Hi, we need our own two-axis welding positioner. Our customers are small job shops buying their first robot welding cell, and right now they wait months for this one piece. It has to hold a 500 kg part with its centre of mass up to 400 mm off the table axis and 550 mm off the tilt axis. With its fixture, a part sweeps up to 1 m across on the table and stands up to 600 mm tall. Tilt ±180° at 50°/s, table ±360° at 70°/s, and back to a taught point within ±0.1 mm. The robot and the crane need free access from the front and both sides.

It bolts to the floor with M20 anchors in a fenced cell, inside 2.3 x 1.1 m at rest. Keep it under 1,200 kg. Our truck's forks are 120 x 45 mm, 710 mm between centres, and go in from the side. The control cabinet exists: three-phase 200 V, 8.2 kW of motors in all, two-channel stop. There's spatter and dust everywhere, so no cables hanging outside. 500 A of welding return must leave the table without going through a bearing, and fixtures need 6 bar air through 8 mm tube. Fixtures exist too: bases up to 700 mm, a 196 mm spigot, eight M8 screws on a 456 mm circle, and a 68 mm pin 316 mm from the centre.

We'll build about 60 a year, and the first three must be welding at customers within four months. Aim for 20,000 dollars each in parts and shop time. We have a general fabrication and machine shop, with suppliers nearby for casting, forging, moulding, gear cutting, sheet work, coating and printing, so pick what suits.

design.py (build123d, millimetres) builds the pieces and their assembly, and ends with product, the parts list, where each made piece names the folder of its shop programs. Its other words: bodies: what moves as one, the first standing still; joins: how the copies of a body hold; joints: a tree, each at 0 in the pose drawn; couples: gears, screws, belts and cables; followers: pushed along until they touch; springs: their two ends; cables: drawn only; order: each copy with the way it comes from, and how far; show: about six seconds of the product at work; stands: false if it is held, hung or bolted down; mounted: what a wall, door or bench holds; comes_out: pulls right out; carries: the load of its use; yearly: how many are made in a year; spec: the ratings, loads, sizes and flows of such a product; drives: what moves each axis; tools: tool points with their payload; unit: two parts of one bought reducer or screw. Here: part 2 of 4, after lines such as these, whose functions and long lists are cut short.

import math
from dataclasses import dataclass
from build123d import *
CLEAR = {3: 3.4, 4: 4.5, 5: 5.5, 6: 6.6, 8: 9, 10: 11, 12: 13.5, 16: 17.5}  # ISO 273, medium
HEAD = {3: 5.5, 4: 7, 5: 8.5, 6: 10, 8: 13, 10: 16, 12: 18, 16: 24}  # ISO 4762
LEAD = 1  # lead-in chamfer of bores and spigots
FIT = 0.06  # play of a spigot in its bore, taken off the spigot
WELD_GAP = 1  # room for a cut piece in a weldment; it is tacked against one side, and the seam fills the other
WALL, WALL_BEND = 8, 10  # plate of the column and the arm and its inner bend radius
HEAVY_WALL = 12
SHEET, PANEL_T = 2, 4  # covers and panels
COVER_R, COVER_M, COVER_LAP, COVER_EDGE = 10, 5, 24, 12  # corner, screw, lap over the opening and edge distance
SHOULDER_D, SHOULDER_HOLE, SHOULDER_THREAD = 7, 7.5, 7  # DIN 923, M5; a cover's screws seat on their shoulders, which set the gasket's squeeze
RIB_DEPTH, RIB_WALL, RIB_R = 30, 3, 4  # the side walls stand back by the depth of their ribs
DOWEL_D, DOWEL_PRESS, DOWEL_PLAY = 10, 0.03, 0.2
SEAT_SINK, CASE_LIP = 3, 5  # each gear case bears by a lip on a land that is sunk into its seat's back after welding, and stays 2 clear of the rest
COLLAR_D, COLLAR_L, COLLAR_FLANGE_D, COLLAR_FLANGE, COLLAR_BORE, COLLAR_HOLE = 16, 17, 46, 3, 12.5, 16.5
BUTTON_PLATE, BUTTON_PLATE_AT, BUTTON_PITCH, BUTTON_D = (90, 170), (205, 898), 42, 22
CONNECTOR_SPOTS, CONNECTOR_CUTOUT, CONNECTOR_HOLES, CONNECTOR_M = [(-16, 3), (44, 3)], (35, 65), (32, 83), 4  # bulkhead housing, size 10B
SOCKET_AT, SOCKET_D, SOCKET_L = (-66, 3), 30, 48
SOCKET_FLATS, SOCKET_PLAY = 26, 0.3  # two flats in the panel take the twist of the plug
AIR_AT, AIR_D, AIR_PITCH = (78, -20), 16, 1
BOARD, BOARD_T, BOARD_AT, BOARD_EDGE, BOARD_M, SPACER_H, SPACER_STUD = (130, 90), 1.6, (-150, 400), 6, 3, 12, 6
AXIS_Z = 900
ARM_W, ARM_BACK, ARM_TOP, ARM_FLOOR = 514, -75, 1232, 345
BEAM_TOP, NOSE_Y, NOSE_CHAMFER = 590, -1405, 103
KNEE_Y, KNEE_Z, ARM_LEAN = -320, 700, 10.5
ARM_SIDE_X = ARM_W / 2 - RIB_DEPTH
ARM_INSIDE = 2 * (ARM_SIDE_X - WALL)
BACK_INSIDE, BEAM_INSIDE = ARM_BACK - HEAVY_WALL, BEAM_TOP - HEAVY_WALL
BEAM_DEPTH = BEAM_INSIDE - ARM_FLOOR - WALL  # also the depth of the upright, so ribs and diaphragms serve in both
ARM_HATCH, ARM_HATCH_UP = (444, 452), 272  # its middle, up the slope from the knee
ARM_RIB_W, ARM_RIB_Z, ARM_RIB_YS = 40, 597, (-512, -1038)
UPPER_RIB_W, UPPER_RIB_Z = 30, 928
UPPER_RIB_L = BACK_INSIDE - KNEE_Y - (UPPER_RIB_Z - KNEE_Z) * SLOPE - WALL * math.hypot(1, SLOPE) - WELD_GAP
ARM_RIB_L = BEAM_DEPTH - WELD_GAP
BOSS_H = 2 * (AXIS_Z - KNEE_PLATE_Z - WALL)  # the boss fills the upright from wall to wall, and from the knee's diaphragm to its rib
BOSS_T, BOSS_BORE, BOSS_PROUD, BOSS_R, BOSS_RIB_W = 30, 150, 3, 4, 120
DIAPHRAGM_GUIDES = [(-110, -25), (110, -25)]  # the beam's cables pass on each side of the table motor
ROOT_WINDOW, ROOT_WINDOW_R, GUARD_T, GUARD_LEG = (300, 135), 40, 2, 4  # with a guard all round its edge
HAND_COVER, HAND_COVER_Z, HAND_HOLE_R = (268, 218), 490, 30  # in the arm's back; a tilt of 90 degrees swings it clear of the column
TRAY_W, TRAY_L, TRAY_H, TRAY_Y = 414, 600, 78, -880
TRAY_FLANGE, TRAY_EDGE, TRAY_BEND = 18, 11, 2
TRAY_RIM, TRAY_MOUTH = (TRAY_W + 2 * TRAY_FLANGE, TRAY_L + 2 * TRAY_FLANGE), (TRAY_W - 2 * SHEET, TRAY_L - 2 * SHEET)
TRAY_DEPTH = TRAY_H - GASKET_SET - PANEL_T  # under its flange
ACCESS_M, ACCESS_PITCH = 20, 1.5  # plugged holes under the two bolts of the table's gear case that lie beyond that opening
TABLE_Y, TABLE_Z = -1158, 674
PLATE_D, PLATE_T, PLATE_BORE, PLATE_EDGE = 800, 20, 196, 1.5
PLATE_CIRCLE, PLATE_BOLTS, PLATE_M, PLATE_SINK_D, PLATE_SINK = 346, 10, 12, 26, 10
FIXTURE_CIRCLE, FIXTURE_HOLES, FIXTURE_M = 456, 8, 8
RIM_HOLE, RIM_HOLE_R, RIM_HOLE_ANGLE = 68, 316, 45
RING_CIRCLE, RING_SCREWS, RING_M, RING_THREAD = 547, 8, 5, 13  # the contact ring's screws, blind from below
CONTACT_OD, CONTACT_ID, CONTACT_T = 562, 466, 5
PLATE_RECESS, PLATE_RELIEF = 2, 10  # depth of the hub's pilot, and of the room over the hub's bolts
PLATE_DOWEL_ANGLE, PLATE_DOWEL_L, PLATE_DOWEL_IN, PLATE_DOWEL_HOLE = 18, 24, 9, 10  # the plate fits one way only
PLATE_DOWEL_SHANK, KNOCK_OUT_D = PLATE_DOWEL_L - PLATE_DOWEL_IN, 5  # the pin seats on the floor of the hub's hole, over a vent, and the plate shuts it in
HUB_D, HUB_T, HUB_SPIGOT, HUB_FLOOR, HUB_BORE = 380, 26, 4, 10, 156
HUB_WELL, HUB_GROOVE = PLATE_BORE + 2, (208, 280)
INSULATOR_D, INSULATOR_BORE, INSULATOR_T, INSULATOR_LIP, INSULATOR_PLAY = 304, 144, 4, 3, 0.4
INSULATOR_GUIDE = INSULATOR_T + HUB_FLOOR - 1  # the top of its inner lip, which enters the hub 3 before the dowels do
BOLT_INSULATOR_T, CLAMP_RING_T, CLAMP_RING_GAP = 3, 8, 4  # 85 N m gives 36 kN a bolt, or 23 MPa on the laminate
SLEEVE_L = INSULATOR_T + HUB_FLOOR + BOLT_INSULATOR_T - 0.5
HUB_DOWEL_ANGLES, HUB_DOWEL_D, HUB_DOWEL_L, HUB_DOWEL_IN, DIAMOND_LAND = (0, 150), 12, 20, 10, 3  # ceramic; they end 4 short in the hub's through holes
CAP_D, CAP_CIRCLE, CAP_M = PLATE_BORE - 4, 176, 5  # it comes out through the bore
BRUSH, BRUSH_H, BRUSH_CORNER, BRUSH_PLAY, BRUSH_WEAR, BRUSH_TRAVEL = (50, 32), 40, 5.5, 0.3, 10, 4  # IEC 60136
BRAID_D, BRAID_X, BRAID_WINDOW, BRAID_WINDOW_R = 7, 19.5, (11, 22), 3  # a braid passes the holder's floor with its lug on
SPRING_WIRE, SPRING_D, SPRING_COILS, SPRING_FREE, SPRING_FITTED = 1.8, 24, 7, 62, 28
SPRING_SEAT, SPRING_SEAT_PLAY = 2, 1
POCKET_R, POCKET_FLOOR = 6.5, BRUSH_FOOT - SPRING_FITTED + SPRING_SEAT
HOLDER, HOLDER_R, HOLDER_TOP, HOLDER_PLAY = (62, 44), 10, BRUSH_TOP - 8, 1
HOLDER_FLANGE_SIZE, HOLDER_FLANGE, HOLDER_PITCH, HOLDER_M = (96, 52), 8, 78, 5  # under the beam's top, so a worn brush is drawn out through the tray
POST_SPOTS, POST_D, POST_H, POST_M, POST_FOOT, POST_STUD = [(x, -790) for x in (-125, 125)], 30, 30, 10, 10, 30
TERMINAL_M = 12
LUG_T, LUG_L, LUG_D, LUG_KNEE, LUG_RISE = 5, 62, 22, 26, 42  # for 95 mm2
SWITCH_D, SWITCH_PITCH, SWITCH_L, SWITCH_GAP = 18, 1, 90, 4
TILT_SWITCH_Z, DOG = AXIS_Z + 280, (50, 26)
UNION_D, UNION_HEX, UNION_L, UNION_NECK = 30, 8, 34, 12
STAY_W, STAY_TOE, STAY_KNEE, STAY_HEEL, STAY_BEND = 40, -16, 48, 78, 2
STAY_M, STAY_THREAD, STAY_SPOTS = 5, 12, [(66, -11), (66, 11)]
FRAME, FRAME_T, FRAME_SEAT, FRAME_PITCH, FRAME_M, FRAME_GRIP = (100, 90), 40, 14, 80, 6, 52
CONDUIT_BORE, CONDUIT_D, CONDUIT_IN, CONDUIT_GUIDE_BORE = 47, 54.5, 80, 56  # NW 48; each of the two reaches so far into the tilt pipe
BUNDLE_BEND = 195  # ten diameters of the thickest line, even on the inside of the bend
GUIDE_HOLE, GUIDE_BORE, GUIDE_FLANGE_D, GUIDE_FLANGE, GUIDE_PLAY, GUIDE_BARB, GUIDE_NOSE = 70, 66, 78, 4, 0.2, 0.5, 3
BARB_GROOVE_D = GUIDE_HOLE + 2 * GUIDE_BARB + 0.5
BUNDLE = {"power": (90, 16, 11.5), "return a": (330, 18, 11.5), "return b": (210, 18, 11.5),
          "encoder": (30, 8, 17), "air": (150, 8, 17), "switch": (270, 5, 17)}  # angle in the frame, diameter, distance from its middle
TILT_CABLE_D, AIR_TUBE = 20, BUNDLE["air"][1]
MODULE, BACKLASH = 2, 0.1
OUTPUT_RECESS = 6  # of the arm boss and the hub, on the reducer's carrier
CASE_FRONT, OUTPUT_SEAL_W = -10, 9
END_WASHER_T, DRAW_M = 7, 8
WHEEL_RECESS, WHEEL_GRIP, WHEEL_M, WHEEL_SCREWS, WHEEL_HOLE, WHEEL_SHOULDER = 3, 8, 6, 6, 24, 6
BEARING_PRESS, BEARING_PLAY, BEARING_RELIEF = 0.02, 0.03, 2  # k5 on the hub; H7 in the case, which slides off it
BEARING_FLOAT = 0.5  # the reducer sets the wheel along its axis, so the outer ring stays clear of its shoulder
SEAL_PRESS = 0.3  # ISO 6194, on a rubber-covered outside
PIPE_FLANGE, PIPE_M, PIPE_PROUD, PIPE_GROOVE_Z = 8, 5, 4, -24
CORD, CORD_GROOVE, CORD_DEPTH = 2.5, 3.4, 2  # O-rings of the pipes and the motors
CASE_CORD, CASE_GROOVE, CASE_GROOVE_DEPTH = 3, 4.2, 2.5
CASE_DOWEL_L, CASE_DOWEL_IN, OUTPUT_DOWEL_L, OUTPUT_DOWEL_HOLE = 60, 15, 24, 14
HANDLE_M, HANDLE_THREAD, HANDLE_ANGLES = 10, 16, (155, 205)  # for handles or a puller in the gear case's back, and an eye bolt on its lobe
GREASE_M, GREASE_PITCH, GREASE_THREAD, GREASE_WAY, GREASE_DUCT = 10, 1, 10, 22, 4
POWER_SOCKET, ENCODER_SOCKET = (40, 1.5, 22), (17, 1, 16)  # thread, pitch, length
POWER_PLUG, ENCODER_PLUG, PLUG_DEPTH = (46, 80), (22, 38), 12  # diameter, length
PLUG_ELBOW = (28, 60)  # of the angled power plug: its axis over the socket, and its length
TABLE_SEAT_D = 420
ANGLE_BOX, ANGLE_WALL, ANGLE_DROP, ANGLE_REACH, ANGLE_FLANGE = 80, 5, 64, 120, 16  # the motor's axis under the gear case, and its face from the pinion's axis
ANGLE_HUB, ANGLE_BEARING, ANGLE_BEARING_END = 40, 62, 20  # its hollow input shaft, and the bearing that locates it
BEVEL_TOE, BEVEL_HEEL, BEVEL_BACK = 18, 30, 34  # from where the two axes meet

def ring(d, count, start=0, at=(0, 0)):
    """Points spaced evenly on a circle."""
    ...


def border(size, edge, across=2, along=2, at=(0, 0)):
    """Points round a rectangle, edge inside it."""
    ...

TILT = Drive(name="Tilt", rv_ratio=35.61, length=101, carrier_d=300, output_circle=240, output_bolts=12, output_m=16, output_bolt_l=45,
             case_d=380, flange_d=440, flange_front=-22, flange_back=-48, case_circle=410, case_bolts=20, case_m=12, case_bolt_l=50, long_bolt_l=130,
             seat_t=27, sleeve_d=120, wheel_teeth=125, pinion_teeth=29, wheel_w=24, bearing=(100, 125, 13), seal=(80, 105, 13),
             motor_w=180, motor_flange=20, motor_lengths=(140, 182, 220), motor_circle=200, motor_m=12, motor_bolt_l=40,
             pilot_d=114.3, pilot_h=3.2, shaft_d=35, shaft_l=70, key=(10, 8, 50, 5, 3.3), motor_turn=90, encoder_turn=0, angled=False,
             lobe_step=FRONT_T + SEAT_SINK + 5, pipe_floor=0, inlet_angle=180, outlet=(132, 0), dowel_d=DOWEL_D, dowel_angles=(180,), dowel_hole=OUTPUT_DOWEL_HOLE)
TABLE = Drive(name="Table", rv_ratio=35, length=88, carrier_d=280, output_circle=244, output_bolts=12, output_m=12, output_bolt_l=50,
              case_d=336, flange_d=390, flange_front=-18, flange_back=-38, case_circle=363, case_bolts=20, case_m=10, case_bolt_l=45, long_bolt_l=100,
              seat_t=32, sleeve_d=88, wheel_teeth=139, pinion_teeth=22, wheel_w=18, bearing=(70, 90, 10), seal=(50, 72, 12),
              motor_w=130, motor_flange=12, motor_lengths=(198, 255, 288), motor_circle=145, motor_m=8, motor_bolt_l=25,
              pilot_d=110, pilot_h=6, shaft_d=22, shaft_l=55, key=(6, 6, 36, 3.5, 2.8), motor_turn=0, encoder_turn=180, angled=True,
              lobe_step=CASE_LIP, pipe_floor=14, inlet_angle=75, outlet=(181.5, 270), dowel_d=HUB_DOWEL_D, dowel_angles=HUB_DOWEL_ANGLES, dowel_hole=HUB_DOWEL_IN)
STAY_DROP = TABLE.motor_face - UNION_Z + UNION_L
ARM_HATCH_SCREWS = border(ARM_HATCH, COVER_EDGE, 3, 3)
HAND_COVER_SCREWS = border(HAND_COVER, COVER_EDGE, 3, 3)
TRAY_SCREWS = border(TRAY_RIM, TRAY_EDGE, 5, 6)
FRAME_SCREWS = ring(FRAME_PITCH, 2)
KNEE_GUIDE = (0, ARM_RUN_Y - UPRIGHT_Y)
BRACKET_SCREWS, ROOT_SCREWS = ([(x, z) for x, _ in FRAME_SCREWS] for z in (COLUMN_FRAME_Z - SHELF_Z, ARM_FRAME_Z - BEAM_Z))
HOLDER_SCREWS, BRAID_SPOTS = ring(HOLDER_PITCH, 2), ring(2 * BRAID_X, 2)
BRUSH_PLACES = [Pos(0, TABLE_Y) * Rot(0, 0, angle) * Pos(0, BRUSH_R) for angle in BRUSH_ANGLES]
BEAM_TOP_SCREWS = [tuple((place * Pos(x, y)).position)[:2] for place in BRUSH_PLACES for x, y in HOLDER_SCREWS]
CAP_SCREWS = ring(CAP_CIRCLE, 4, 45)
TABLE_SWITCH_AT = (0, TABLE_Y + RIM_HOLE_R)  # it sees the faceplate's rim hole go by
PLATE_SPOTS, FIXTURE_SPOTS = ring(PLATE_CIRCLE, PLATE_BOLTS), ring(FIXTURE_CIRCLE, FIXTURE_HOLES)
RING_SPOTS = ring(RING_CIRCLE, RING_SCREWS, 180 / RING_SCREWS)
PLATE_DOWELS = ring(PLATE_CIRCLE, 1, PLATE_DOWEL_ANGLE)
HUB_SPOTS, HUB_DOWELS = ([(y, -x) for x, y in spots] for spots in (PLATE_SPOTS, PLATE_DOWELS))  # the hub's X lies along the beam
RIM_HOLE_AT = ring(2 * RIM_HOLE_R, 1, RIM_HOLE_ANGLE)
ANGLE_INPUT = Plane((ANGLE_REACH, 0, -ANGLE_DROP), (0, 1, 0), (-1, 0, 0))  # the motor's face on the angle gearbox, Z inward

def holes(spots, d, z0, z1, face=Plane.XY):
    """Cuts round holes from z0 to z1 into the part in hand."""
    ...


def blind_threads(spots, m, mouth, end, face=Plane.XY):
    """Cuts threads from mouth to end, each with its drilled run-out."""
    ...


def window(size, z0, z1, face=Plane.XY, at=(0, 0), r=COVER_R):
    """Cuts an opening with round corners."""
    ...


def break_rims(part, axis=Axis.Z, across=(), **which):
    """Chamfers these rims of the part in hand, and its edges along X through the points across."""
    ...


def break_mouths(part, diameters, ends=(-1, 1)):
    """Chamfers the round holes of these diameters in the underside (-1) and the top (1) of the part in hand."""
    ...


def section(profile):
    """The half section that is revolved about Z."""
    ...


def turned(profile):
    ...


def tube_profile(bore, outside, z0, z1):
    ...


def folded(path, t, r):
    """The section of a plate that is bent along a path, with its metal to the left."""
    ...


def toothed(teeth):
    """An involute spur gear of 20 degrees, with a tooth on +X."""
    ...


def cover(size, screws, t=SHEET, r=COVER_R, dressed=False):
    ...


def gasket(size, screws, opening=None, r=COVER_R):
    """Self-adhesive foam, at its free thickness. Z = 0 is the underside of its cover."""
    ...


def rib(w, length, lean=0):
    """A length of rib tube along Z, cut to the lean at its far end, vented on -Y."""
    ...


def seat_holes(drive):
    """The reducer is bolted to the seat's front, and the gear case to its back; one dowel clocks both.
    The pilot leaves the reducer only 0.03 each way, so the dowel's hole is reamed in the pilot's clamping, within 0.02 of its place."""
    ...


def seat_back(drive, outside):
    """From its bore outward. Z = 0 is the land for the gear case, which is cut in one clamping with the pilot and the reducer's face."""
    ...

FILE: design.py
def make_beam_top(dressed=True):
    with BuildPart() as top:
        with BuildSketch():
            with Locations((0, NOSE_Y)):
                Rectangle(ARM_W, KNEE_Y + WALL - NOSE_Y, align=(Align.CENTER, Align.MIN))
        extrude(amount=HEAVY_WALL)
        holes([(0, TABLE_Y + WELD_GAP)], TABLE_SEAT_D + 2 * WELD_GAP, 0, HEAVY_WALL)
        for place in BRUSH_PLACES:
            window([side + HOLDER_PLAY for side in HOLDER], 0, HEAVY_WALL, Plane(place), r=HOLDER_R)
        holes(POST_SPOTS, POST_M, 0, HEAVY_WALL)
        holes(BEAM_TOP_SCREWS, HOLDER_M, 0, HEAVY_WALL)
        holes([TABLE_SWITCH_AT], SWITCH_D, 0, HEAVY_WALL)
        if dressed:
            break_rims(top)
    return top.part


def make_diaphragm():
    """The knee's takes the conduit in its middle hole, and the beam's takes the cables in the other two."""
    with BuildPart() as plate:
        Box(ARM_INSIDE, BEAM_DEPTH, WALL, align=(Align.CENTER, Align.CENTER, Align.MIN))
        holes([KNEE_GUIDE] + DIAPHRAGM_GUIDES, GUIDE_HOLE, 0, WALL)
    return plate.part


def make_root_diaphragm():
    """Carries the upright's front wall down through the beam, and the arm's cable frame."""
    with BuildPart() as plate:
        Box(ARM_INSIDE, BEAM_DEPTH, WALL, align=(Align.CENTER, Align.CENTER, Align.MIN))
        window(ROOT_WINDOW, 0, WALL, r=ROOT_WINDOW_R)
        holes(ROOT_SCREWS, FRAME_M, 0, WALL)
    return plate.part


def make_boss_rib():
    with BuildPart() as plate:
        Box(ARM_INSIDE, BOSS_RIB_W, WALL, align=(Align.CENTER, Align.MAX, Align.MIN))
    return plate.part


def make_switch_dog():
    with BuildPart() as dog:
        with BuildSketch():
            RectangleRounded(*DOG, PANEL_T)
        extrude(amount=HEAVY_WALL)
    return dog.part


def make_arm_rib():
    return rib(ARM_RIB_W, ARM_RIB_L)


def make_upper_rib():
    return rib(UPPER_RIB_W, UPPER_RIB_L, ARM_LEAN)


def boss_outline():
    with BuildSketch() as outline:
        RectangleRounded(BOSS_H, ARM_INSIDE, BOSS_R)
        Circle(BOSS_BORE / 2, mode=Mode.SUBTRACT)
    return outline.sketch


def make_arm_boss():
    """Carries the arm's moment from the reducer straight into the side walls, the knee's diaphragm and the rib: it is welded to them all round."""
    with BuildPart() as boss:
        extrude(boss_outline(), amount=BOSS_T)
        revolve(section([(0, 0), (TILT.carrier_d + 2 * LEAD, 0), (TILT.carrier_d, LEAD), (TILT.carrier_d, OUTPUT_RECESS), (0, OUTPUT_RECESS)]), Axis.Z, mode=Mode.SUBTRACT)
        holes(TILT.output_spots, CLEAR[TILT.output_m], 0, BOSS_T)
        holes(TILT.output_dowels, DOWEL_D - DOWEL_PRESS, 0, OUTPUT_RECESS + OUTPUT_DOWEL_HOLE)
        holes(TILT.grease_outlet, GREASE_WAY, 0, BOSS_T)
    return boss.part


def make_table_seat():
    with BuildPart() as seat:
        revolve(section([*seat_back(TABLE, TABLE_SEAT_D), (TABLE_SEAT_D, TABLE.seat_t), (TABLE.case_d, TABLE.seat_t, LEAD)]), Axis.Z)
        seat_holes(TABLE)
    return seat.part


def make_arm_hatch(dressed=True):
    return cover(ARM_HATCH, ARM_HATCH_SCREWS, dressed=dressed)


def make_hand_cover(dressed=True):
    return cover(HAND_COVER, HAND_COVER_SCREWS, dressed=dressed)


def make_arm_gasket():
    return gasket(ARM_HATCH, ARM_HATCH_SCREWS)


def make_hand_gasket():
    return gasket(HAND_COVER, HAND_COVER_SCREWS)


def make_tray(dressed=True):
    """Closes the beam under the table motor: floor and ends, seam-welded to two sides and a flange. Z = 0 is the underside of that flange."""
    y = TRAY_L / 2
    with BuildPart() as tray:
        extrude(Plane.YZ * folded([(-y, 0), (-y, -TRAY_DEPTH), (y, -TRAY_DEPTH), (y, 0)], SHEET, TRAY_BEND), amount=TRAY_W / 2, both=True)
        if dressed:
            break_rims(tray, Axis.X)
    return tray.part


def make_tray_side():
    with BuildPart() as side:
        with BuildSketch() as outline:
            Rectangle(TRAY_MOUTH[1], TRAY_DEPTH - SHEET, align=(Align.CENTER, Align.MAX))
            fillet(outline.vertices().group_by(Axis.Y)[0], TRAY_BEND + 0.5)
        extrude(amount=SHEET)
    return side.part


def make_tray_flange(dressed=True):
    with BuildPart() as flange:
        add(cover(TRAY_RIM, TRAY_SCREWS, PANEL_T, dressed=dressed))
        window(TRAY_MOUTH, 0, PANEL_T, r=TRAY_BEND)
    return flange.part


def make_tray_gasket():
    return gasket(TRAY_RIM, TRAY_SCREWS, TRAY_MOUTH)


# ================================================================ drives
def gear_case_outline(drive):
    with BuildSketch() as outline:
        Circle(drive.flange_d / 2)
        Rectangle(drive.flange_d, drive.case_circle, mode=Mode.INTERSECT)
        with Locations((drive.offset, 0)):
            RectangleRounded(drive.pad_w, drive.pad_w, COVER_R)
        fillet([outline.vertices().sort_by_distance((math.sqrt(drive.flange_d ** 2 - drive.pad_w ** 2) / 2, side * drive.pad_w / 2))[0] for side in (-1, 1)], COVER_R + 2)
    return outline.sketch


def lobe_end(drive):
    return Plane((drive.offset + drive.pad_w / 2, 0, -(drive.case_h + drive.lobe_step) / 2), (0, 1, 0), (1, 0, 0))


def gear_case(drive):
    """Holds the grease, the wheel's bearing, the pipe's seal and the motor, and comes off from the motor's side. Z = 0 is its joint with the seat."""
    back, floor, (_, bearing_d, bearing_w), (_, seal_d, seal_w) = -drive.case_h, -drive.room_depth, drive.bearing, drive.seal
    shoulder = floor - bearing_w - BEARING_FLOAT
    inside = [(0, 1), (drive.case_d + 4 * LEAD, 1), (drive.case_d, -LEAD), (drive.case_d, -drive.pilot_depth), (drive.room_d, -drive.pilot_depth), (drive.room_d, floor),
              (bearing_d + BEARING_PLAY, floor, LEAD), (bearing_d + BEARING_PLAY, shoulder), (bearing_d - 8, shoulder), (bearing_d - 8, shoulder - BEARING_RELIEF), (drive.wheel_bore, shoulder - BEARING_RELIEF),
              (drive.wheel_bore, back + seal_w), (seal_d, back + seal_w), (seal_d, back, LEAD), (seal_d + 4 * LEAD, back), (0, back)]
    motor = [(0, back), (drive.pilot_d + LEAD, back), (drive.pilot_d, back + LEAD / 2), (drive.pilot_d, back + drive.motor_recess),
             (drive.pinion_hole, back + drive.motor_recess), (drive.pinion_hole, drive.pinion_room), (0, drive.pinion_room)]
    groove = tube_profile(drive.motor_cord, drive.motor_cord + 2 * CORD_GROOVE, back, back + CORD_DEPTH)
    with BuildPart() as case:
        extrude(gear_case_outline(drive), amount=back)
        revolve(section(tube_profile(drive.lip_d, 2 * drive.flange_d, -CASE_LIP, 0)), Axis.Z, mode=Mode.SUBTRACT)
        with Locations((drive.case_circle / 2, 0)):
            Box(drive.pad_w, drive.case_circle, drive.lobe_step, align=(Align.MIN, Align.CENTER, Align.MAX), mode=Mode.SUBTRACT)
        revolve(section(inside), Axis.Z, mode=Mode.SUBTRACT)
        for profile in (motor, groove):
            revolve(Pos(drive.offset, 0) * section(profile), Axis((drive.offset, 0, 0), (0, 0, 1)), mode=Mode.SUBTRACT)
        holes(drive.long_spots, CLEAR[drive.case_m], 0, back)
        blind_threads(drive.handle_spots, HANDLE_M, back, back + HANDLE_THREAD)
        blind_threads([(0, 0)], HANDLE_M, 0, -HANDLE_THREAD, lobe_end(drive))
        holes(drive.case_dowel, DOWEL_D + DOWEL_PLAY, 0, -CASE_DOWEL_IN - 2)
        blind_threads(drive.motor_spots, drive.motor_m, back, back + drive.motor_thread)
        holes(drive.grease_inlet, GREASE_M - GREASE_PITCH, back, floor)
        holes(drive.grease_inlet, GREASE_M, back, back + GREASE_THREAD)
        if drive.pipe_floor:
            blind_threads(STAY_SPOTS, STAY_M, back, back + STAY_THREAD)
    return case.part


def wheel_profile(drive):
    """Z = 0 is the face toward the reducer; the hub carries the bearing."""
    tip_d, back, (bore, _, width) = MODULE * (drive.wheel_teeth + 2), -drive.wheel_w, drive.bearing
    shoulder = back - WHEEL_SHOULDER
    return [(drive.wheel_bore, -WHEEL_RECESS), (drive.sleeve_flange, -WHEEL_RECESS), (drive.sleeve_flange, 0, LEAD / 2), (tip_d, 0, LEAD / 2), (tip_d, back, LEAD / 2), (bore + 6, back), (bore + 6, shoulder),
            (bore + BEARING_PRESS, shoulder), (bore + BEARING_PRESS, shoulder - width, LEAD), (drive.wheel_bore, shoulder - width)]


def wheel(drive):
    with BuildPart() as gear:
        revolve(section(wheel_profile(drive)), Axis.Z)
        extrude(toothed(drive.wheel_teeth), amount=-drive.case_h, mode=Mode.INTERSECT)
        holes(drive.wheel_spots, CLEAR[WHEEL_M], 0, -drive.wheel_w)
        holes(drive.wheel_spots, HEAD[WHEEL_M] + 1, -WHEEL_RECESS - WHEEL_GRIP, -drive.wheel_w)
        holes(drive.wheel_holes, WHEEL_HOLE, 0, -drive.wheel_w)
    return gear.part


def pinion_profile(drive):
    """Z = 0 is the toothed end; the hub bears on the shoulder of the motor's shaft."""
    tip_d = MODULE * (drive.pinion_teeth + 2)
    return [(drive.shaft_d, 0), (tip_d, 0, LEAD / 2), (tip_d, -drive.pinion_w, LEAD / 2), (drive.pinion_hub, -drive.pinion_w),
            (drive.pinion_hub, -drive.pinion_l, LEAD / 2), (drive.shaft_d, -drive.pinion_l, LEAD / 2)]


def pinion(drive):
    with BuildPart() as gear:
        revolve(section(pinion_profile(drive)), Axis.Z)
        extrude(toothed(drive.pinion_teeth), amount=-drive.pinion_l, mode=Mode.INTERSECT)
        Box(drive.shaft_d / 2 + drive.key[4], drive.key[0], drive.pinion_l, align=(Align.MIN, Align.CENTER, Align.MAX), mode=Mode.SUBTRACT)
    return gear.part


def end_washer_profile(drive):
    sink = 2.24 * DRAW_M  # ISO 10642
    return [(CLEAR[DRAW_M], 0), (drive.shaft_d + 12, 0), (drive.shaft_d + 12, END_WASHER_T, LEAD / 2), (sink, END_WASHER_T), (CLEAR[DRAW_M], END_WASHER_T - (sink - CLEAR[DRAW_M]) / 2)]


def pipe_profile(drive):
    """Turns with the output and keeps the cables out of the grease. Z = 0 is the top of its flange."""
    root, (top, bottom) = drive.pipe_d - 2 * CORD_DEPTH, (PIPE_GROOVE_Z + CORD_GROOVE / 2, PIPE_GROOVE_Z - CORD_GROOVE / 2)
    floor = drive.pipe_floor - drive.pipe_l
    end = [(AIR_D, -drive.pipe_l), (AIR_D, floor), (drive.pipe_bore, floor)] if drive.pipe_floor else [(drive.pipe_bore, -drive.pipe_l, LEAD)]
    return [(drive.pipe_bore, 0, LEAD), (drive.pipe_flange - FIT, 0), (drive.pipe_flange - FIT, -PIPE_FLANGE, LEAD / 2), (drive.pipe_d, -PIPE_FLANGE),
            (drive.pipe_d, top), (root, top), (root, bottom), (drive.pipe_d, bottom), (drive.pipe_d, -drive.pipe_l, 1.5 * LEAD), *end]


def barb_grooves(drive):
    """An open pipe takes a cable guide in each mouth."""
    near, far = WALL, WALL + GUIDE_NOSE + 1
    return [] if drive.pipe_floor else [(-far, -near), (near - drive.pipe_l, far - drive.pipe_l)]


def pipe(drive):
    with BuildPart() as tube:
        revolve(section(pipe_profile(drive)), Axis.Z)
        for low, high in barb_grooves(drive):
            holes([(0, 0)], BARB_GROOVE_D, low, high)
        holes(drive.pipe_spots, CLEAR[PIPE_M], 0, -PIPE_FLANGE)
    return tube.part


def make_tilt_gear_case():
    return gear_case(TILT)


def make_table_gear_case():
    return gear_case(TABLE)


def make_tilt_wheel():
    return wheel(TILT)


def make_table_wheel():
    return wheel(TABLE)


def make_tilt_pinion():
    return pinion(TILT)


def make_table_pinion():
    return pinion(TABLE)


def make_tilt_end_washer():
    return turned(end_washer_profile(TILT))


def make_table_end_washer():
    return turned(end_washer_profile(TABLE))


def make_tilt_pipe():
    return pipe(TILT)


def make_table_pipe():
    return pipe(TABLE)


def make_pipe_cap():
    """Closes the hub's well against spatter, and holds the coupling for the fixture's air, whose tube insulates it.
    The coupling's nut is on top: with it undone the cap lifts off, and leaves the coupling on its tube with the collet in reach."""
    with BuildPart() as cap:
        with BuildSketch():
            Circle(CAP_D / 2)
        extrude(amount=SHEET)
        holes([(0, 0)], AIR_D + 0.5, 0, SHEET)
        holes(CAP_SCREWS, CLEAR[CAP_M], 0, SHEET)
    return cap.part


def make_union_stay():
    """Keeps the rotary union's body from turning. Z = 0 is the back of the table's gear case."""
    with BuildPart() as stay:
        path = [(STAY_TOE, -STAY_DROP - SHEET), (STAY_KNEE, -STAY_DROP - SHEET), (STAY_KNEE, -SHEET), (STAY_HEEL, -SHEET)]
        extrude(Plane.XZ * folded(path, SHEET, STAY_BEND), amount=STAY_W / 2, both=True)
        holes([(0, 0)], AIR_D + 1, -STAY_DROP, -STAY_DROP - SHEET)
        holes(STAY_SPOTS, CLEAR[STAY_M], 0, -SHEET)
    return stay.part


# ================================================================ table and welding return
def make_hub():
    """Z = 0 is the face of its spigot, which lies on the insulator."""
    inner, outer = HUB_GROOVE
    with BuildPart() as hub:
        revolve(section([(HUB_BORE, 0), (TABLE.carrier_d - FIT, 0, LEAD / 2), (TABLE.carrier_d - FIT, HUB_SPIGOT), (HUB_D - FIT, HUB_SPIGOT), (HUB_D - FIT, HUB_T, LEAD / 2),
                         (outer, HUB_T), (outer, HUB_FLOOR), (inner, HUB_FLOOR), (inner, HUB_T), (HUB_WELL, HUB_T), (HUB_WELL, HUB_FLOOR), (HUB_BORE, HUB_FLOOR)]), Axis.Z)
        holes(TABLE.output_spots, COLLAR_HOLE, 0, HUB_FLOOR)
        holes(TABLE.output_dowels, HUB_DOWEL_D, 0, HUB_FLOOR)
        holes(CAP_SCREWS, CAP_M, 0, HUB_FLOOR)
        holes(HUB_SPOTS, PLATE_M, 0, HUB_T)
        holes(HUB_DOWELS, DOWEL_D - DOWEL_PRESS, HUB_T - PLATE_DOWEL_SHANK, HUB_T)
        holes(HUB_DOWELS, KNOCK_OUT_D, 0, HUB_T)
    return hub.part


def make_plate_insulator():
    """Lies between the reducer's carrier and the hub. Its outer lips cover their rims, and its inner one leads the hub onto the dowels. Z = 0 is the carrier's face."""
    d, guide, low, high = TABLE.carrier_d + INSULATOR_PLAY, HUB_BORE - INSULATOR_PLAY, -INSULATOR_LIP, INSULATOR_T + INSULATOR_LIP
    with BuildPart() as disc:
        revolve(section([(INSULATOR_BORE, 0), (d, 0), (d, low, LEAD / 2), (INSULATOR_D, low), (INSULATOR_D, high), (d, high, LEAD / 2), (d, INSULATOR_T),
                         (guide, INSULATOR_T), (guide, INSULATOR_GUIDE, LEAD), (INSULATOR_BORE, INSULATOR_GUIDE)]), Axis.Z)
        holes(TABLE.output_spots, COLLAR_HOLE, 0, INSULATOR_T)
        holes(TABLE.output_dowels, CLEAR[HUB_DOWEL_D], 0, INSULATOR_T)
    return disc.part


def groove_ring(gap, t, hole):
    with BuildPart() as flat:
        revolve(section(tube_profile(HUB_GROOVE[0] + 2 * gap, HUB_GROOVE[1] - 2 * gap, 0, t)), Axis.Z)
        holes(TABLE.output_spots, hole, 0, t)
    return flat.part


def make_bolt_insulator():
    return groove_ring(INSULATOR_PLAY / 2, BOLT_INSULATOR_T, COLLAR_HOLE)


def make_clamp_ring():
    """Spreads the pull of the hub's bolts over the laminate."""
    return groove_ring(CLAMP_RING_GAP, CLAMP_RING_T, CLEAR[TABLE.output_m])


SLEEVE_PROFILE = [(COLLAR_BORE, 0), (COLLAR_D, 0, LEAD / 2), (COLLAR_D, SLEEVE_L), (COLLAR_BORE, SLEEVE_L)]


def make_bolt_sleeve():
    return turned(SLEEVE_PROFILE)

def make_faceplate():
    inner, outer = HUB_GROOVE
    with BuildPart() as plate:
        revolve(section([(PLATE_BORE, PLATE_RECESS), (inner, PLATE_RECESS), (inner, PLATE_RELIEF), (outer, PLATE_RELIEF), (outer, PLATE_RECESS), (HUB_D, PLATE_RECESS), (HUB_D, 0, LEAD / 2),
                         (PLATE_D, 0, PLATE_EDGE), (PLATE_D, PLATE_T, PLATE_EDGE), (PLATE_BORE, PLATE_T, LEAD)]), Axis.Z)
        holes(PLATE_SPOTS, CLEAR[PLATE_M], 0, PLATE_T)
        holes(PLATE_SPOTS, PLATE_SINK_D, PLATE_T - PLATE_SINK, PLATE_T)
        holes(PLATE_DOWELS, DOWEL_D, 0, PLATE_RECESS + PLATE_DOWEL_HOLE)
        holes(FIXTURE_SPOTS, FIXTURE_M, 0, PLATE_T)
        blind_threads(RING_SPOTS, RING_M, 0, RING_THREAD)
        holes(RIM_HOLE_AT, RIM_HOLE, 0, PLATE_T)
        break_mouths(plate, [PLATE_SINK_D, FIXTURE_M, RIM_HOLE])
    return plate.part


def make_contact_ring(dressed=True):
    with BuildPart() as track:
        revolve(section(tube_profile(CONTACT_ID, CONTACT_OD, 0, CONTACT_T)), Axis.Z)
        holes(RING_SPOTS, CLEAR[RING_M], 0, CONTACT_T)
        if dressed:
            break_rims(track, ends=[-1], hollow=True)
    return track.part


def make_brush():
    """Copper-graphite, with two braids tamped in and an insulating pad for the spring. Z = 0 is its foot."""
    with BuildPart() as brush:
        with BuildSketch() as outline:
            Rectangle(*BRUSH)
            chamfer(outline.vertices(), BRUSH_CORNER)
        extrude(amount=BRUSH_H)
    return brush.part


def holder_outline(size, r=HOLDER_R):
    with BuildSketch() as outline:
        RectangleRounded(*size, r)
    return outline.sketch


POCKET = [side + BRUSH_PLAY for side in BRUSH]
HOLDER_UP, HOLDER_FLOOR = HOLDER_TOP - BEAM_INSIDE, POCKET_FLOOR - BEAM_INSIDE


def make_brush_holder():
    """Z = 0 is the top of its flange."""
    with BuildPart() as holder:
        extrude(holder_outline(HOLDER_FLANGE_SIZE), amount=-HOLDER_FLANGE)
        extrude(holder_outline(HOLDER), amount=HOLDER_UP)
        window(POCKET, HOLDER_FLOOR, HOLDER_UP, r=POCKET_R)
        holes([(0, 0)], SPRING_D + SPRING_SEAT_PLAY, HOLDER_FLOOR, HOLDER_FLOOR - SPRING_SEAT)
        for spot in BRAID_SPOTS:
            window(BRAID_WINDOW, -HOLDER_FLANGE, HOLDER_FLOOR, at=spot, r=BRAID_WINDOW_R)
        holes(HOLDER_SCREWS, CLEAR[HOLDER_M], -HOLDER_FLANGE, 0)
    return holder.part


def make_brush_spring():
    return turned(tube_profile(SPRING_D - 2 * SPRING_WIRE, SPRING_D, 0, SPRING_FITTED))


# ================================================================ bought reducers
def reducer_levels(drive):
    """Z of the back of the front plate, of the front of the rear plate, and of its back."""
    return -34, 26 - drive.length, 13 - drive.length


def make_reducer_case(drive):
    front, rear, _ = reducer_levels(drive)
    race_d, pins_d, groove = drive.race_d, drive.case_d - 36, 6 - drive.length
    spigot, root = drive.case_d - FIT, drive.case_d - 2 * CASE_GROOVE_DEPTH
    with BuildPart() as case:
        revolve(section([(race_d, CASE_FRONT), (drive.case_d, CASE_FRONT, LEAD), (drive.case_d, drive.flange_front), (drive.flange_d, drive.flange_front, LEAD), (drive.flange_d, drive.flange_back),
                         (spigot, drive.flange_back), (spigot, groove + CASE_GROOVE / 2), (root, groove + CASE_GROOVE / 2), (root, groove - CASE_GROOVE / 2), (spigot, groove - CASE_GROOVE / 2),
                         (spigot, -drive.length, LEAD), (race_d, -drive.length), (race_d, rear), (pins_d, rear), (pins_d, front), (race_d, front)]), Axis.Z)
        holes(drive.case_spots, CLEAR[drive.case_m], drive.flange_back, drive.flange_front)
        holes(drive.case_dowel, DOWEL_D, drive.flange_back, drive.flange_front)
        if drive.case_outlet:
            floor = drive.outlet_z - GREASE_THREAD - GREASE_DUCT
            holes(drive.grease_outlet, GREASE_M, drive.outlet_z, drive.outlet_z - GREASE_THREAD)
            holes(drive.grease_outlet, GREASE_M - GREASE_PITCH, drive.outlet_z, floor)
            port, race = Vector(*drive.grease_outlet[0], floor + GREASE_DUCT / 2), Vector(*ring(race_d - GREASE_DUCT, 1, drive.outlet[1])[0], CASE_FRONT - OUTPUT_SEAL_W - 1)
            holes([(0, 0)], GREASE_DUCT, 0, (race - port).length, Plane(port, z_dir=race - port))
    return case.part


def make_reducer_carrier(drive):
    front, rear, back = reducer_levels(drive)
    d = drive.carrier_d - FIT
    with BuildPart() as carrier:
        revolve(section([(drive.pipe_flange, 0, LEAD / 2), (d, 0, LEAD), (d, front), (drive.pipe_d + FIT, front), (drive.pipe_d + FIT, -PIPE_FLANGE, LEAD), (drive.pipe_flange, -PIPE_FLANGE)]), Axis.Z)
        revolve(section(tube_profile(drive.sleeve_d + FIT, d, back, rear)), Axis.Z)
        with BuildSketch(Plane.XY.offset(rear)):
            with Locations(*ring(2 * drive.crank_r, 3, 60)):
                Circle(24)
        extrude(amount=front - rear)
        holes(ring(2 * drive.crank_r, 3), 26, back, front + 4)
        holes(drive.output_spots, drive.output_m, 0, -26)
        holes(drive.output_dowels, drive.dowel_d, 0, -drive.dowel_hole)
        if not drive.case_outlet:
            holes(drive.grease_outlet, GREASE_M, 0, -GREASE_THREAD)
            holes(drive.grease_outlet, GREASE_M - GREASE_PITCH, 0, front)
        holes(drive.pipe_spots, PIPE_M, -PIPE_FLANGE, -PIPE_FLANGE - 11)
    return carrier.part


def make_cycloid_disc(drive):
    front, rear, _ = reducer_levels(drive)
    t = (front - rear) / 2 - 1
    with BuildPart() as disc:
        revolve(section(tube_profile(drive.sleeve_d + 6, drive.case_d - 38, 0, t)), Axis.Z)
        holes(ring(2 * drive.crank_r, 3), 26, 0, t)
        holes(ring(2 * drive.crank_r, 3, 60), 54, 0, t)
    return disc.part


def make_crankshaft(drive):
    front, _, back = reducer_levels(drive)
    gear_d = 2 * drive.crank_r - drive.sleeve_d - 1
    return turned([(0, front + 4), (26, front + 4), (26, back - 1), (gear_d, back - 1), (gear_d, 1 - drive.length), (0, 1 - drive.length)])


def make_main_bearing(drive):
    """One of the pair of angular-contact bearings that carry the next link."""
    _, rear, back = reducer_levels(drive)
    return turned(tube_profile(drive.carrier_d, drive.race_d, 0, rear - back))


def make_reducer_input(drive):
    """The hollow centre gear, whose flange takes the wheel."""
    front = reducer_levels(drive)[0]
    face = drive.wheel_top - WHEEL_RECESS
    with BuildPart() as sleeve:
        revolve(section([(drive.wheel_bore, front - 1), (drive.sleeve_d, front - 1), (drive.sleeve_d, -drive.length), (drive.sleeve_flange - FIT, -drive.length),
                         (drive.sleeve_flange - FIT, face, LEAD / 2), (drive.wheel_bore, face)]), Axis.Z)
        holes(drive.wheel_spots, WHEEL_M, face, face + 14)
    return sleeve.part


def make_lip_seal(bore, seat, width):
    outside = seat + SEAL_PRESS
    return turned([(bore, 0), (outside, 0, LEAD / 2), (outside, width), (outside - 5, width), (outside - 5, 2.5), (bore + 5, 2.5), (bore + 5, width - 2), (bore, width - 2)])


def make_bearing_ring(drive, outer):
    bore, outside, width = drive.bearing
    play, back = (FIT, outside) if outer else (0, bore)
    race, balls, low, high = (bore + outside) / 2 + play, (bore + 3 * outside) / 4 + play, (width / 2 - play) / 2, (3 * width / 2 + play) / 2
    return turned([(back, 0), (race, 0), (race, low), (balls, low), (balls, high), (race, high), (race, width), (back, width)])


# ================================================================ bought motors; Z = 0 is the flange's face, and the sockets point along +X
def socket_places(drive):
    """Roots of the power socket and the encoder socket."""
    stator, brake, encoder = drive.motor_lengths
    return Plane((drive.motor_w / 2, 0, 24 - stator), (0, 0, 1), (1, 0, 0)), Plane((drive.motor_w / 2 - 25, 0, -(brake + encoder) / 2), (0, 0, 1), (1, 0, 0))


def make_motor_stator(drive):
    stator, w = drive.motor_lengths[0], drive.motor_w
    across_corners = drive.motor_circle - HEAD[drive.motor_m] - 8
    with BuildPart() as motor:
        with BuildSketch():
            RectangleRounded(w, w, 12)
        extrude(amount=-drive.motor_flange)
        with BuildSketch():
            Rectangle(w, w)
            Rectangle(across_corners, across_corners, rotation=45, mode=Mode.INTERSECT)
        extrude(amount=-stator)
        revolve(section([(0, 0), (drive.pilot_d - FIT, 0), (drive.pilot_d - FIT, drive.pilot_h, LEAD / 2), (0, drive.pilot_h)]), Axis.Z)
        with BuildSketch(socket_places(drive)[0]):
            Circle(POWER_SOCKET[0] / 2)
        extrude(amount=POWER_SOCKET[2])
        holes([(0, 0)], drive.shaft_d + 5 + FIT, drive.pilot_h, -stator)
        holes([(0, 0)], w / 2 + 1, -drive.motor_flange, 14 - stator)
        holes(ring(drive.motor_circle, 4, 45), CLEAR[drive.motor_m], 0, -drive.motor_flange)
    return motor.part


def key_outline(drive):
    """The key's seat in the motor's shaft, seen from +X."""
    width, _, length, depth, _ = drive.key
    with BuildSketch(Plane((drive.shaft_d / 2 - depth, 0, drive.shaft_l - 4 - length / 2), (0, 0, 1), (1, 0, 0))) as outline:
        SlotOverall(length, width)
    return outline.sketch


def make_motor_rotor(drive):
    """Shaft, magnet drum, brake disc and the stub that turns the encoder."""
    stator, brake, _ = drive.motor_lengths
    journal, drum, disc = drive.shaft_d + 5, drive.motor_w / 2, drive.motor_w - 50
    with BuildPart() as rotor:
        revolve(section([(0, drive.shaft_l), (drive.shaft_d, drive.shaft_l, LEAD), (drive.shaft_d, drive.shoulder), (journal, drive.shoulder), (journal, -drive.motor_flange - 2),
                         (drum, -drive.motor_flange - 2), (drum, 16 - stator), (journal, 16 - stator), (journal, -stator - 3), (disc, -stator - 3), (disc, -stator - 9),
                         (12, -stator - 9), (12, -brake - 12), (0, -brake - 12)]), Axis.Z)
        extrude(key_outline(drive), amount=drive.key[1], mode=Mode.SUBTRACT)
        holes([(0, 0)], DRAW_M, drive.shaft_l, drive.shaft_l - 20)
    return rotor.part


def make_motor_brake(drive):
    stator, brake, _ = drive.motor_lengths
    d, room = drive.motor_w - 20, drive.motor_w - 46
    return turned([(room, -stator), (d, -stator), (d, -brake, 2), (13, -brake), (13, -stator - 10), (room, -stator - 10)])


def make_motor_encoder(drive):
    _, brake, encoder = drive.motor_lengths
    d = drive.motor_w - 50
    with BuildPart() as cap:
        revolve(section([(13, -brake), (d, -brake), (d, -encoder, 3), (0, -encoder), (0, -brake - 13), (13, -brake - 13)]), Axis.Z)
        with BuildSketch(socket_places(drive)[1].offset(-3)):
            Circle(ENCODER_SOCKET[0] / 2)
        extrude(amount=ENCODER_SOCKET[2] + 3)
    return cap.part


def make_key(drive):
    with BuildPart() as key:
        extrude(key_outline(drive), amount=drive.key[1])
    return key.part


def make_plug(socket, size, cable_d):
    """Z = 0 is the top of the socket."""
    d, end = size[0], size[1] - PLUG_DEPTH
    return turned([(socket[0], -PLUG_DEPTH), (d, -PLUG_DEPTH, LEAD), (d, 6), (d - 5, 6), (d - 5, end, 3), (cable_d, end), (cable_d, end - 8), (0, end - 8), (0, 0), (socket[0], 0)])


def make_angled_plug():
    """Z = 0 is the top of the socket, and the cable leaves along -X."""
    (d, _), (rise, length) = POWER_PLUG, PLUG_ELBOW
    barrel = Plane((0, 0, rise), (0, 1, 0), (-1, 0, 0))
    with BuildPart() as plug:
        revolve(section([(POWER_SOCKET[0], -PLUG_DEPTH), (d, -PLUG_DEPTH, LEAD), (d, 6), (d - 5, 6), (d - 5, rise + d / 2 - 2, 3), (0, rise + d / 2 - 2), (0, 0), (POWER_SOCKET[0], 0)]), Axis.Z)
        with BuildSketch(barrel):
            Circle(d / 2 - 5)
        extrude(amount=length)
        holes([(0, 0)], BUNDLE["power"][1], length - 8, length, barrel)
    return plug.part


# ================================================================ bought right-angle gearbox
def bevel_profile(apex):
    """One of its two equal gears, from the back to the middle of its toe, with the apex on +Z."""
    return [(2 * BEVEL_HEEL - 1, apex - BEVEL_BACK), (2 * BEVEL_HEEL - 1, apex - BEVEL_HEEL), (2 * BEVEL_TOE - 1, apex - BEVEL_TOE), (0, apex - BEVEL_TOE)]


def make_angle_gearbox(drive):
    """Z = 0 is the face of its output flange, and the motor lies toward +X."""
    w, room, spots = drive.motor_w, ANGLE_BOX - 2 * ANGLE_WALL, ring(drive.motor_circle, 4, 45)
    with BuildPart() as housing:
        for face, t in ((Plane.XY, -drive.motor_flange), (ANGLE_INPUT, ANGLE_FLANGE)):
            with BuildSketch(face):
                RectangleRounded(w, w, 12)
            extrude(amount=t)
        with BuildSketch():
            RectangleRounded(ANGLE_BOX, ANGLE_BOX, ANGLE_WALL)
        extrude(amount=-ANGLE_DROP - ANGLE_BOX / 2)
        with BuildSketch(ANGLE_INPUT):
            Circle(ANGLE_BOX / 2 - 2)
        extrude(amount=ANGLE_REACH)
        revolve(section([(0, 0), (drive.pilot_d - FIT, 0), (drive.pilot_d - FIT, drive.pilot_h, LEAD / 2), (0, drive.pilot_h)]), Axis.Z)
        with Locations((0, 0, -ANGLE_DROP)):
            Box(room, room, room, mode=Mode.SUBTRACT)
        holes([(0, 0)], drive.shaft_d + 5 + FIT, drive.pilot_h, -ANGLE_DROP)
        holes([(0, 0)], ANGLE_HUB + FIT, 0, ANGLE_REACH, ANGLE_INPUT)
        holes([(0, 0)], ANGLE_BEARING + FIT, 0, ANGLE_BEARING_END + FIT, ANGLE_INPUT)
        holes([(0, 0)], drive.pilot_d, 0, drive.motor_recess + 1, ANGLE_INPUT)
        holes(spots, CLEAR[drive.motor_m], 0, -drive.motor_flange)
        holes(spots, drive.motor_m, 0, ANGLE_FLANGE, ANGLE_INPUT)
    return housing.part


def make_angle_output(drive):
    """Ends like the motor's shaft. Z = 0 is the face of the output flange."""
    journal, gear = drive.shaft_d + 5, [(d, -z) for d, z in bevel_profile(ANGLE_DROP)]
    with BuildPart() as shaft:
        revolve(section([(0, drive.shaft_l), (drive.shaft_d, drive.shaft_l, LEAD), (drive.shaft_d, drive.shoulder), (journal, drive.shoulder), (journal, gear[0][1]), *gear]), Axis.Z)
        extrude(key_outline(drive), amount=drive.key[1], mode=Mode.SUBTRACT)
        holes([(0, 0)], DRAW_M, drive.shaft_l, drive.shaft_l - 20)
    return shaft.part


def make_angle_input(drive):
    """The hollow shaft that takes the motor's shaft and key. Z = 0 is the motor's face."""
    floor, gear = drive.shaft_l + 3, bevel_profile(ANGLE_REACH)
    with BuildPart() as hub:
        revolve(section([(0, floor), (drive.shaft_d, floor), (drive.shaft_d, drive.shoulder, LEAD / 2), (ANGLE_BEARING, drive.shoulder), (ANGLE_BEARING, ANGLE_BEARING_END),
                         (ANGLE_HUB, ANGLE_BEARING_END), (ANGLE_HUB, gear[0][1]), *gear]), Axis.Z)
        Box(drive.shaft_d / 2 + drive.key[4], drive.key[0], floor, align=(Align.MIN, Align.CENTER, Align.MIN), mode=Mode.SUBTRACT)
    return hub.part


# ================================================================ bought fittings
def hexagon(across_flats, z0, z1, mode=Mode.ADD):
    with BuildSketch() as outline:
        RegularPolygon(across_flats / 2, 6, major_radius=False)
    extrude(Plane.XY.offset(z0) * outline.sketch, amount=z1 - z0, mode=mode)


def make_cap_screw(m, length, head_h=None):
    """ISO 4762, or DIN 7984 with a lower head."""
    h = head_h or m
    with BuildPart() as screw:
        revolve(section([(0, -length), (m, -length, m / 20), (m, 0), (HEAD[m], 0), (HEAD[m], h, m / 10), (0, h)]), Axis.Z)
        hexagon({3: 2.5, 4: 3, 5: 4, 6: 5, 8: 6, 10: 8, 12: 10, 16: 14}[m], h / 2, h, Mode.SUBTRACT)
    return screw.part


def make_button_screw(length):
    """ISO 7380, M5."""
    with BuildPart() as screw:
        revolve(section([(0, -length), (COVER_M, -length, 0.5), (COVER_M, 0), (9.5, 0), (9.5, 0.4), (8.6, 1.1), (6.6, 2.1), (3.8, 2.75), (0, 2.75)]), Axis.Z)
        hexagon(3, 1, 2.75, Mode.SUBTRACT)
    return screw.part


def make_shoulder_screw(shoulder):
    """DIN 923, M5, with a hexagon socket. Z = 0 is the face of its shoulder."""
    top = shoulder + 2.7
    with BuildPart() as screw:
        revolve(section([(0, -SHOULDER_THREAD), (COVER_M, -SHOULDER_THREAD, 0.5), (COVER_M, 0), (SHOULDER_D, 0), (SHOULDER_D, shoulder), (11, shoulder), (11, top, 0.5), (0, top)]), Axis.Z)
        hexagon(3, top - 2.5, top, Mode.SUBTRACT)
    return screw.part


def make_set_screw(m):
    """ISO 4026, as long as it is thick. Z = 0 is its top."""
    with BuildPart() as screw:
        revolve(section([(0, -m), (m, -m, m / 20), (m, 0), (0, 0)]), Axis.Z)
        hexagon(m / 2, -0.4 * m, 0, Mode.SUBTRACT)
    return screw.part


def make_draw_screw(length):
    """ISO 10642, M8."""
    with BuildPart() as screw:
        revolve(section([(0, -length), (DRAW_M, -length, 0.8), (DRAW_M, -4.96), (2.24 * DRAW_M, 0), (0, 0)]), Axis.Z)
        hexagon(5, -3, 0, Mode.SUBTRACT)
    return screw.part


def make_nut(m, across_flats, h):
    with BuildPart() as nut:
        hexagon(across_flats, 0, h)
        holes([(0, 0)], m, 0, h)
    return nut.part


def make_washer(bore, outside, t):
    return turned(tube_profile(bore, outside, 0, t))


def make_dowel(d, length):
    return turned([(0, 0), (d, 0, LEAD), (d, length, LEAD), (0, length)])


def diamond_pin(shank_d, shank_l, head_d, length):
    """Its head bears on two lands along X only, so it takes up an error in its place along Y."""
    with BuildPart() as pin:
        add(make_dowel(shank_d, length))
        with BuildSketch(Plane.XY.offset(shank_l)):
            Circle(shank_d)
            Circle(head_d / 2, mode=Mode.SUBTRACT)
        extrude(amount=length, mode=Mode.SUBTRACT)
        with BuildSketch(Plane.XY.offset(shank_l)):
            Circle(shank_d)
            Polygon(*[(side * x, side * y) for side in (1, -1) for x, y in ((head_d / 2, -DIAMOND_LAND / 2), (head_d / 2, DIAMOND_LAND / 2), (0, head_d / 2 - LEAD))], align=None, mode=Mode.SUBTRACT)
        extrude(amount=length, mode=Mode.SUBTRACT)
    return pin.part


def make_diamond_dowel():
    """Takes up any error in its distance from the hub's round pin."""
    return diamond_pin(HUB_DOWEL_D - FIT / 2, HUB_DOWEL_IN, HUB_DOWEL_D - FIT / 2, HUB_DOWEL_L)


def make_plate_dowel():
    """Pressed into the hub up to its head, with its lands across the radius."""
    return diamond_pin(DOWEL_D, PLATE_DOWEL_SHANK, DOWEL_D - FIT, PLATE_DOWEL_L)


def make_o_ring(bore, cord):
    with BuildPart() as o_ring:
        Torus((bore + cord) / 2, cord / 2)
    return o_ring.part


def make_grease_fitting(nipple):
    with BuildPart() as fitting:
        hexagon(13, 0, 5)
        revolve(section([(0, -7), (GREASE_M, -7, LEAD / 2), (GREASE_M, 0), (0, 0)]), Axis.Z)
        if nipple:
            revolve(section([(0, 5), (7, 5), (4.5, 9), (6.5, 11), (4, 14), (0, 14)]), Axis.Z)
    return fitting.part


def make_push_button(cap_d, cap_h):
    return turned([(0, -42), (BUTTON_D - 3, -42), (BUTTON_D - 3, -18), (BUTTON_D, -18), (BUTTON_D, 0), (27, 0), (27, 7, LEAD), (BUTTON_D - 2, 7), (BUTTON_D - 2, 8), (cap_d, 8), (cap_d, cap_h, 2), (0, cap_h)])


def make_connector():
    """Bulkhead housing with its insert and locking lever. Z = 0 is the panel's face."""
    with BuildPart() as housing:
        for size, r, z0, z1 in (((43, 93), 5, 0, 4), ((40, 73), 5, 4, 28), ((26, 59), 2, 28, 38), ((33, 63), 2, -22, 0)):
            with BuildSketch(Plane.XY.offset(z0)):
                RectangleRounded(*size, r)
            extrude(amount=z1 - z0)
        with BuildSketch(Plane.XZ):
            Polygon((-6, 12), (4, 12), (24, 26), (24, 34), (18, 34), align=None)
        extrude(amount=37, both=True)
        with Locations((0, 0, 34)):
            Box(12, 51, 8, mode=Mode.SUBTRACT)
        holes(border(CONNECTOR_HOLES, 0), CLEAR[CONNECTOR_M], 0, 4)
    return housing.part


def make_welding_socket():
    with BuildPart() as socket:
        revolve(section([(TERMINAL_M, -SOCKET_L), (24, -SOCKET_L), (24, -18), (SOCKET_D, -18), (SOCKET_D, 0), (42, 0), (42, 8), (32, 26), (22, 26), (22, 34, LEAD), (13, 34), (13, 10),
                         (0, 10), (0, 18 - SOCKET_L), (TERMINAL_M, 18 - SOCKET_L)]), Axis.Z)
        with Locations(*ring(SOCKET_FLATS + SOCKET_D, 2)):
            Box(SOCKET_D, SOCKET_D, SOCKET_L, align=(Align.CENTER, Align.CENTER, Align.MAX), mode=Mode.SUBTRACT)
    return socket.part


def make_air_coupling():
    """Bulkhead push-in union for 8 mm tube; a key in its throat holds it against its nut."""
    with BuildPart() as coupling:
        hexagon(19, 0, 5)
        revolve(section([(0, -22), (AIR_D, -22), (AIR_D, 0), (13, 0), (13, 12), (0, 12)]), Axis.Z)
        hexagon(6, -22, 12, Mode.SUBTRACT)
        for mouth, floor in ((-22, -8), (12, -2)):
            holes([(0, 0)], AIR_TUBE, mouth, floor)
    return coupling.part


def make_union_rotor():
    """Screws into the table's pipe, with a push-in socket for the tube that runs up it. Z = 0 is the top of the union's body."""
    with BuildPart() as rotor:
        hexagon(22, 0.5, UNION_HEX)
        revolve(section([(AIR_TUBE, -20), (14, -20), (14, 1), (AIR_D, 1), (AIR_D, UNION_HEX + TABLE.pipe_floor, LEAD / 2), (AIR_TUBE, UNION_HEX + TABLE.pipe_floor)]), Axis.Z)
        holes([(0, 0)], AIR_TUBE, 0, UNION_HEX)
    return rotor.part


def make_union_body():
    """Holds the rotor's ball bearings and seal."""
    end = -UNION_L - UNION_NECK
    return turned([(14 + FIT, 0), (UNION_D, 0, LEAD), (UNION_D, -UNION_L, LEAD), (AIR_D, -UNION_L), (AIR_D, end, LEAD / 2), (AIR_TUBE, end), (AIR_TUBE, -20 - FIT), (14 + FIT, -20 - FIT)])


def make_terminal_post():
    """Stand-off insulator with a stud at each end. Z = 0 is its foot."""
    with BuildPart() as post:
        hexagon(POST_D, 0, POST_H / 2)
        revolve(section([(0, -POST_FOOT), (POST_M, -POST_FOOT, LEAD / 2), (POST_M, 0), (POST_D - 4, 0), (POST_D - 4, POST_H), (TERMINAL_M, POST_H),
                         (TERMINAL_M, POST_H + POST_STUD, LEAD / 2), (0, POST_H + POST_STUD)]), Axis.Z)
    return post.part


def make_access_plug():
    with BuildPart() as plug:
        revolve(section([(0, -6), (ACCESS_M, -6, LEAD / 2), (ACCESS_M, 0), (24, 0), (24, 3, LEAD), (0, 3)]), Axis.Z)
        hexagon(8, -1, 3, Mode.SUBTRACT)
    return plug.part


def make_lug(m, t, length, d, cable_d, palm=None):
    """Tubular lug for a screw of size m, its barrel along +X."""
    with BuildPart() as lug:
        with BuildSketch():
            Circle(palm / 2 if palm else m)
            Rectangle(1.8 * m, 0.75 * d, align=(Align.MIN, Align.CENTER))
        extrude(amount=t)
        barrel = Plane((0, 0, d / 2), (0, 1, 0), (1, 0, 0))
        with BuildSketch(barrel.offset(1.5 * m)):
            Circle(d / 2)
        extrude(amount=length - 1.5 * m)
        holes([(0, 0)], cable_d, 2 * m, length, barrel)
        holes([(0, 0)], CLEAR[m] - 0.2, 0, t)
    return lug.part


def make_socket_lug():
    """Tubular lug whose barrel is bent up at a right angle."""
    with BuildPart() as lug:
        with BuildSketch():
            Circle(TERMINAL_M)
            Rectangle(LUG_KNEE, 0.75 * LUG_D, align=(Align.MIN, Align.CENTER))
        extrude(amount=LUG_T)
        with Locations((LUG_KNEE, 0)):
            Cylinder(LUG_D / 2, LUG_RISE, align=(Align.CENTER, Align.CENTER, Align.MIN))
        holes([(LUG_KNEE, 0)], BUNDLE["return a"][1], 2 * LUG_T, LUG_RISE)
        holes([(0, 0)], CLEAR[TERMINAL_M] - 0.2, 0, LUG_T)
    return lug.part


def in_bundle(name):
    angle, _, r = BUNDLE[name]
    return ring(2 * r, 1, angle)


def make_cable_frame():
    """Split clamp that grips each line on its own, and the conduit's end on its -Z side. Its screws go in across them, from either face."""
    with BuildPart() as frame:
        with BuildSketch():
            RectangleRounded(*FRAME, 3)
        extrude(amount=FRAME_T / 2, both=True)
        holes([(0, 0)], CONDUIT_D, -FRAME_T / 2, FRAME_SEAT - FRAME_T / 2)
        for name, (_, d, _) in BUNDLE.items():
            holes(in_bundle(name), d, -FRAME_T, FRAME_T)
        holes(FRAME_SCREWS, CLEAR[FRAME_M], -FRAME[1], FRAME[1], Plane.XZ)
        for side in (-1, 1):
            holes(FRAME_SCREWS, HEAD[FRAME_M] + 1, side * (FRAME_GRIP - FRAME[1] / 2), side * FRAME[1], Plane.XZ)
    return frame.part


def make_conduit(frame_z, reach):
    """Rises from the floor of its frame's seat, bends onto the tilt axis, and ends at Y = reach."""
    rise = AXIS_Z - frame_z - FRAME_T / 2 + FRAME_SEAT
    with BuildPart() as conduit:
        with BuildLine(Plane.YZ):
            FilletPolyline((0, 0), (0, rise), (reach, rise), radius=BUNDLE_BEND)
        with BuildSketch():
            Circle(CONDUIT_D / 2)
            Circle(CONDUIT_BORE / 2, mode=Mode.SUBTRACT)
        sweep()
    return conduit.part


def make_cable_guide(bore):
    """Snap bushing with a bell mouth. Z = 0 is the face of the wall."""
    shank = GUIDE_HOLE - GUIDE_PLAY
    return turned([(bore, GUIDE_FLANGE, GUIDE_FLANGE - 1), (GUIDE_FLANGE_D, GUIDE_FLANGE), (GUIDE_FLANGE_D, 0), (shank, 0), (shank, -WALL), (GUIDE_HOLE + 2 * GUIDE_BARB, -WALL),
                   (shank - 1, -WALL - GUIDE_NOSE), (bore, -WALL - GUIDE_NOSE, LEAD / 2)])


def make_edge_guard():
    """U-section strip round the root diaphragm's window. Z = 0 is the plate's back."""
    with BuildPart() as guard:
        with BuildSketch(Plane.XY.offset(-GUARD_T)):
            RectangleRounded(*[side + 2 * GUARD_LEG for side in ROOT_WINDOW], ROOT_WINDOW_R + GUARD_LEG)
            RectangleRounded(*[side - 2 * GUARD_T for side in ROOT_WINDOW], ROOT_WINDOW_R - GUARD_T, mode=Mode.SUBTRACT)
        extrude(amount=WALL + 2 * GUARD_T)
        with BuildSketch():
            Rectangle(ARM_INSIDE, BEAM_DEPTH)
            RectangleRounded(*ROOT_WINDOW, ROOT_WINDOW_R, mode=Mode.SUBTRACT)
        extrude(amount=WALL, mode=Mode.SUBTRACT)
    return guard.part


def make_spacer():
    with BuildPart() as spacer:
        hexagon(5.5, 0, SPACER_H)
        revolve(section(tube_profile(0, BOARD_M, -SPACER_STUD, 0)), Axis.Z)
        holes([(0, 0)], BOARD_M, SPACER_H - 7, SPACER_H)
    return spacer.part


# ================================================================ places
def at(face, spots=((0, 0),), z=0, flip=False):
    """Places on a face, z above it; flipped ones point the other way."""
    base = face.location if isinstance(face, Plane) else face
    return [base * Pos(x, y, z) * Rot(180 * flip, 0, 0) for x, y in spots]


def on(face, z=0, flip=False):
    return at(face, z=z, flip=flip)[0]


def pinion_place(frame, drive, z):
    """The key and a tooth of the pinion point at the wheel."""
    return frame.location * Pos(drive.offset, 0, z) * Rot(0, 0, 180)


def pad_place(frame, drive):
    """The gear case's pad for the motor, or for its angle gearbox."""
    return frame.location * Pos(drive.offset, 0, drive.motor_face)


def motor_place(frame, drive):
    return pad_place(frame, drive) * (ANGLE_INPUT.location if drive.angled else Location()) * Rot(0, 0, drive.motor_turn)


def encoder_place(frame, drive):
    return motor_place(frame, drive) * Rot(0, 0, drive.encoder_turn)


def rotor_place(frame, drive):
    return motor_place(frame, drive) if drive.angled else pinion_place(frame, drive, drive.motor_face)


def plug_places(frame, drive):
    power, encoder = socket_places(drive)
    return motor_place(frame, drive) * on(power, POWER_SOCKET[2]), encoder_place(frame, drive) * on(encoder, ENCODER_SOCKET[2])


def wheel_place(frame, drive, z=0):
    return frame.location * Pos(0, 0, z) * Rot(0, 0, 180 / drive.wheel_teeth)


def along_arm(x, z):
    """A rib that runs from the arm's back plate toward the table."""
    return Pos(x, BACK_INSIDE, z) * Rot(90, 0, 0)


SIDES = (-1, 1)
ARM_RIB_X = ARM_SIDE_X + RIB_DEPTH / 2
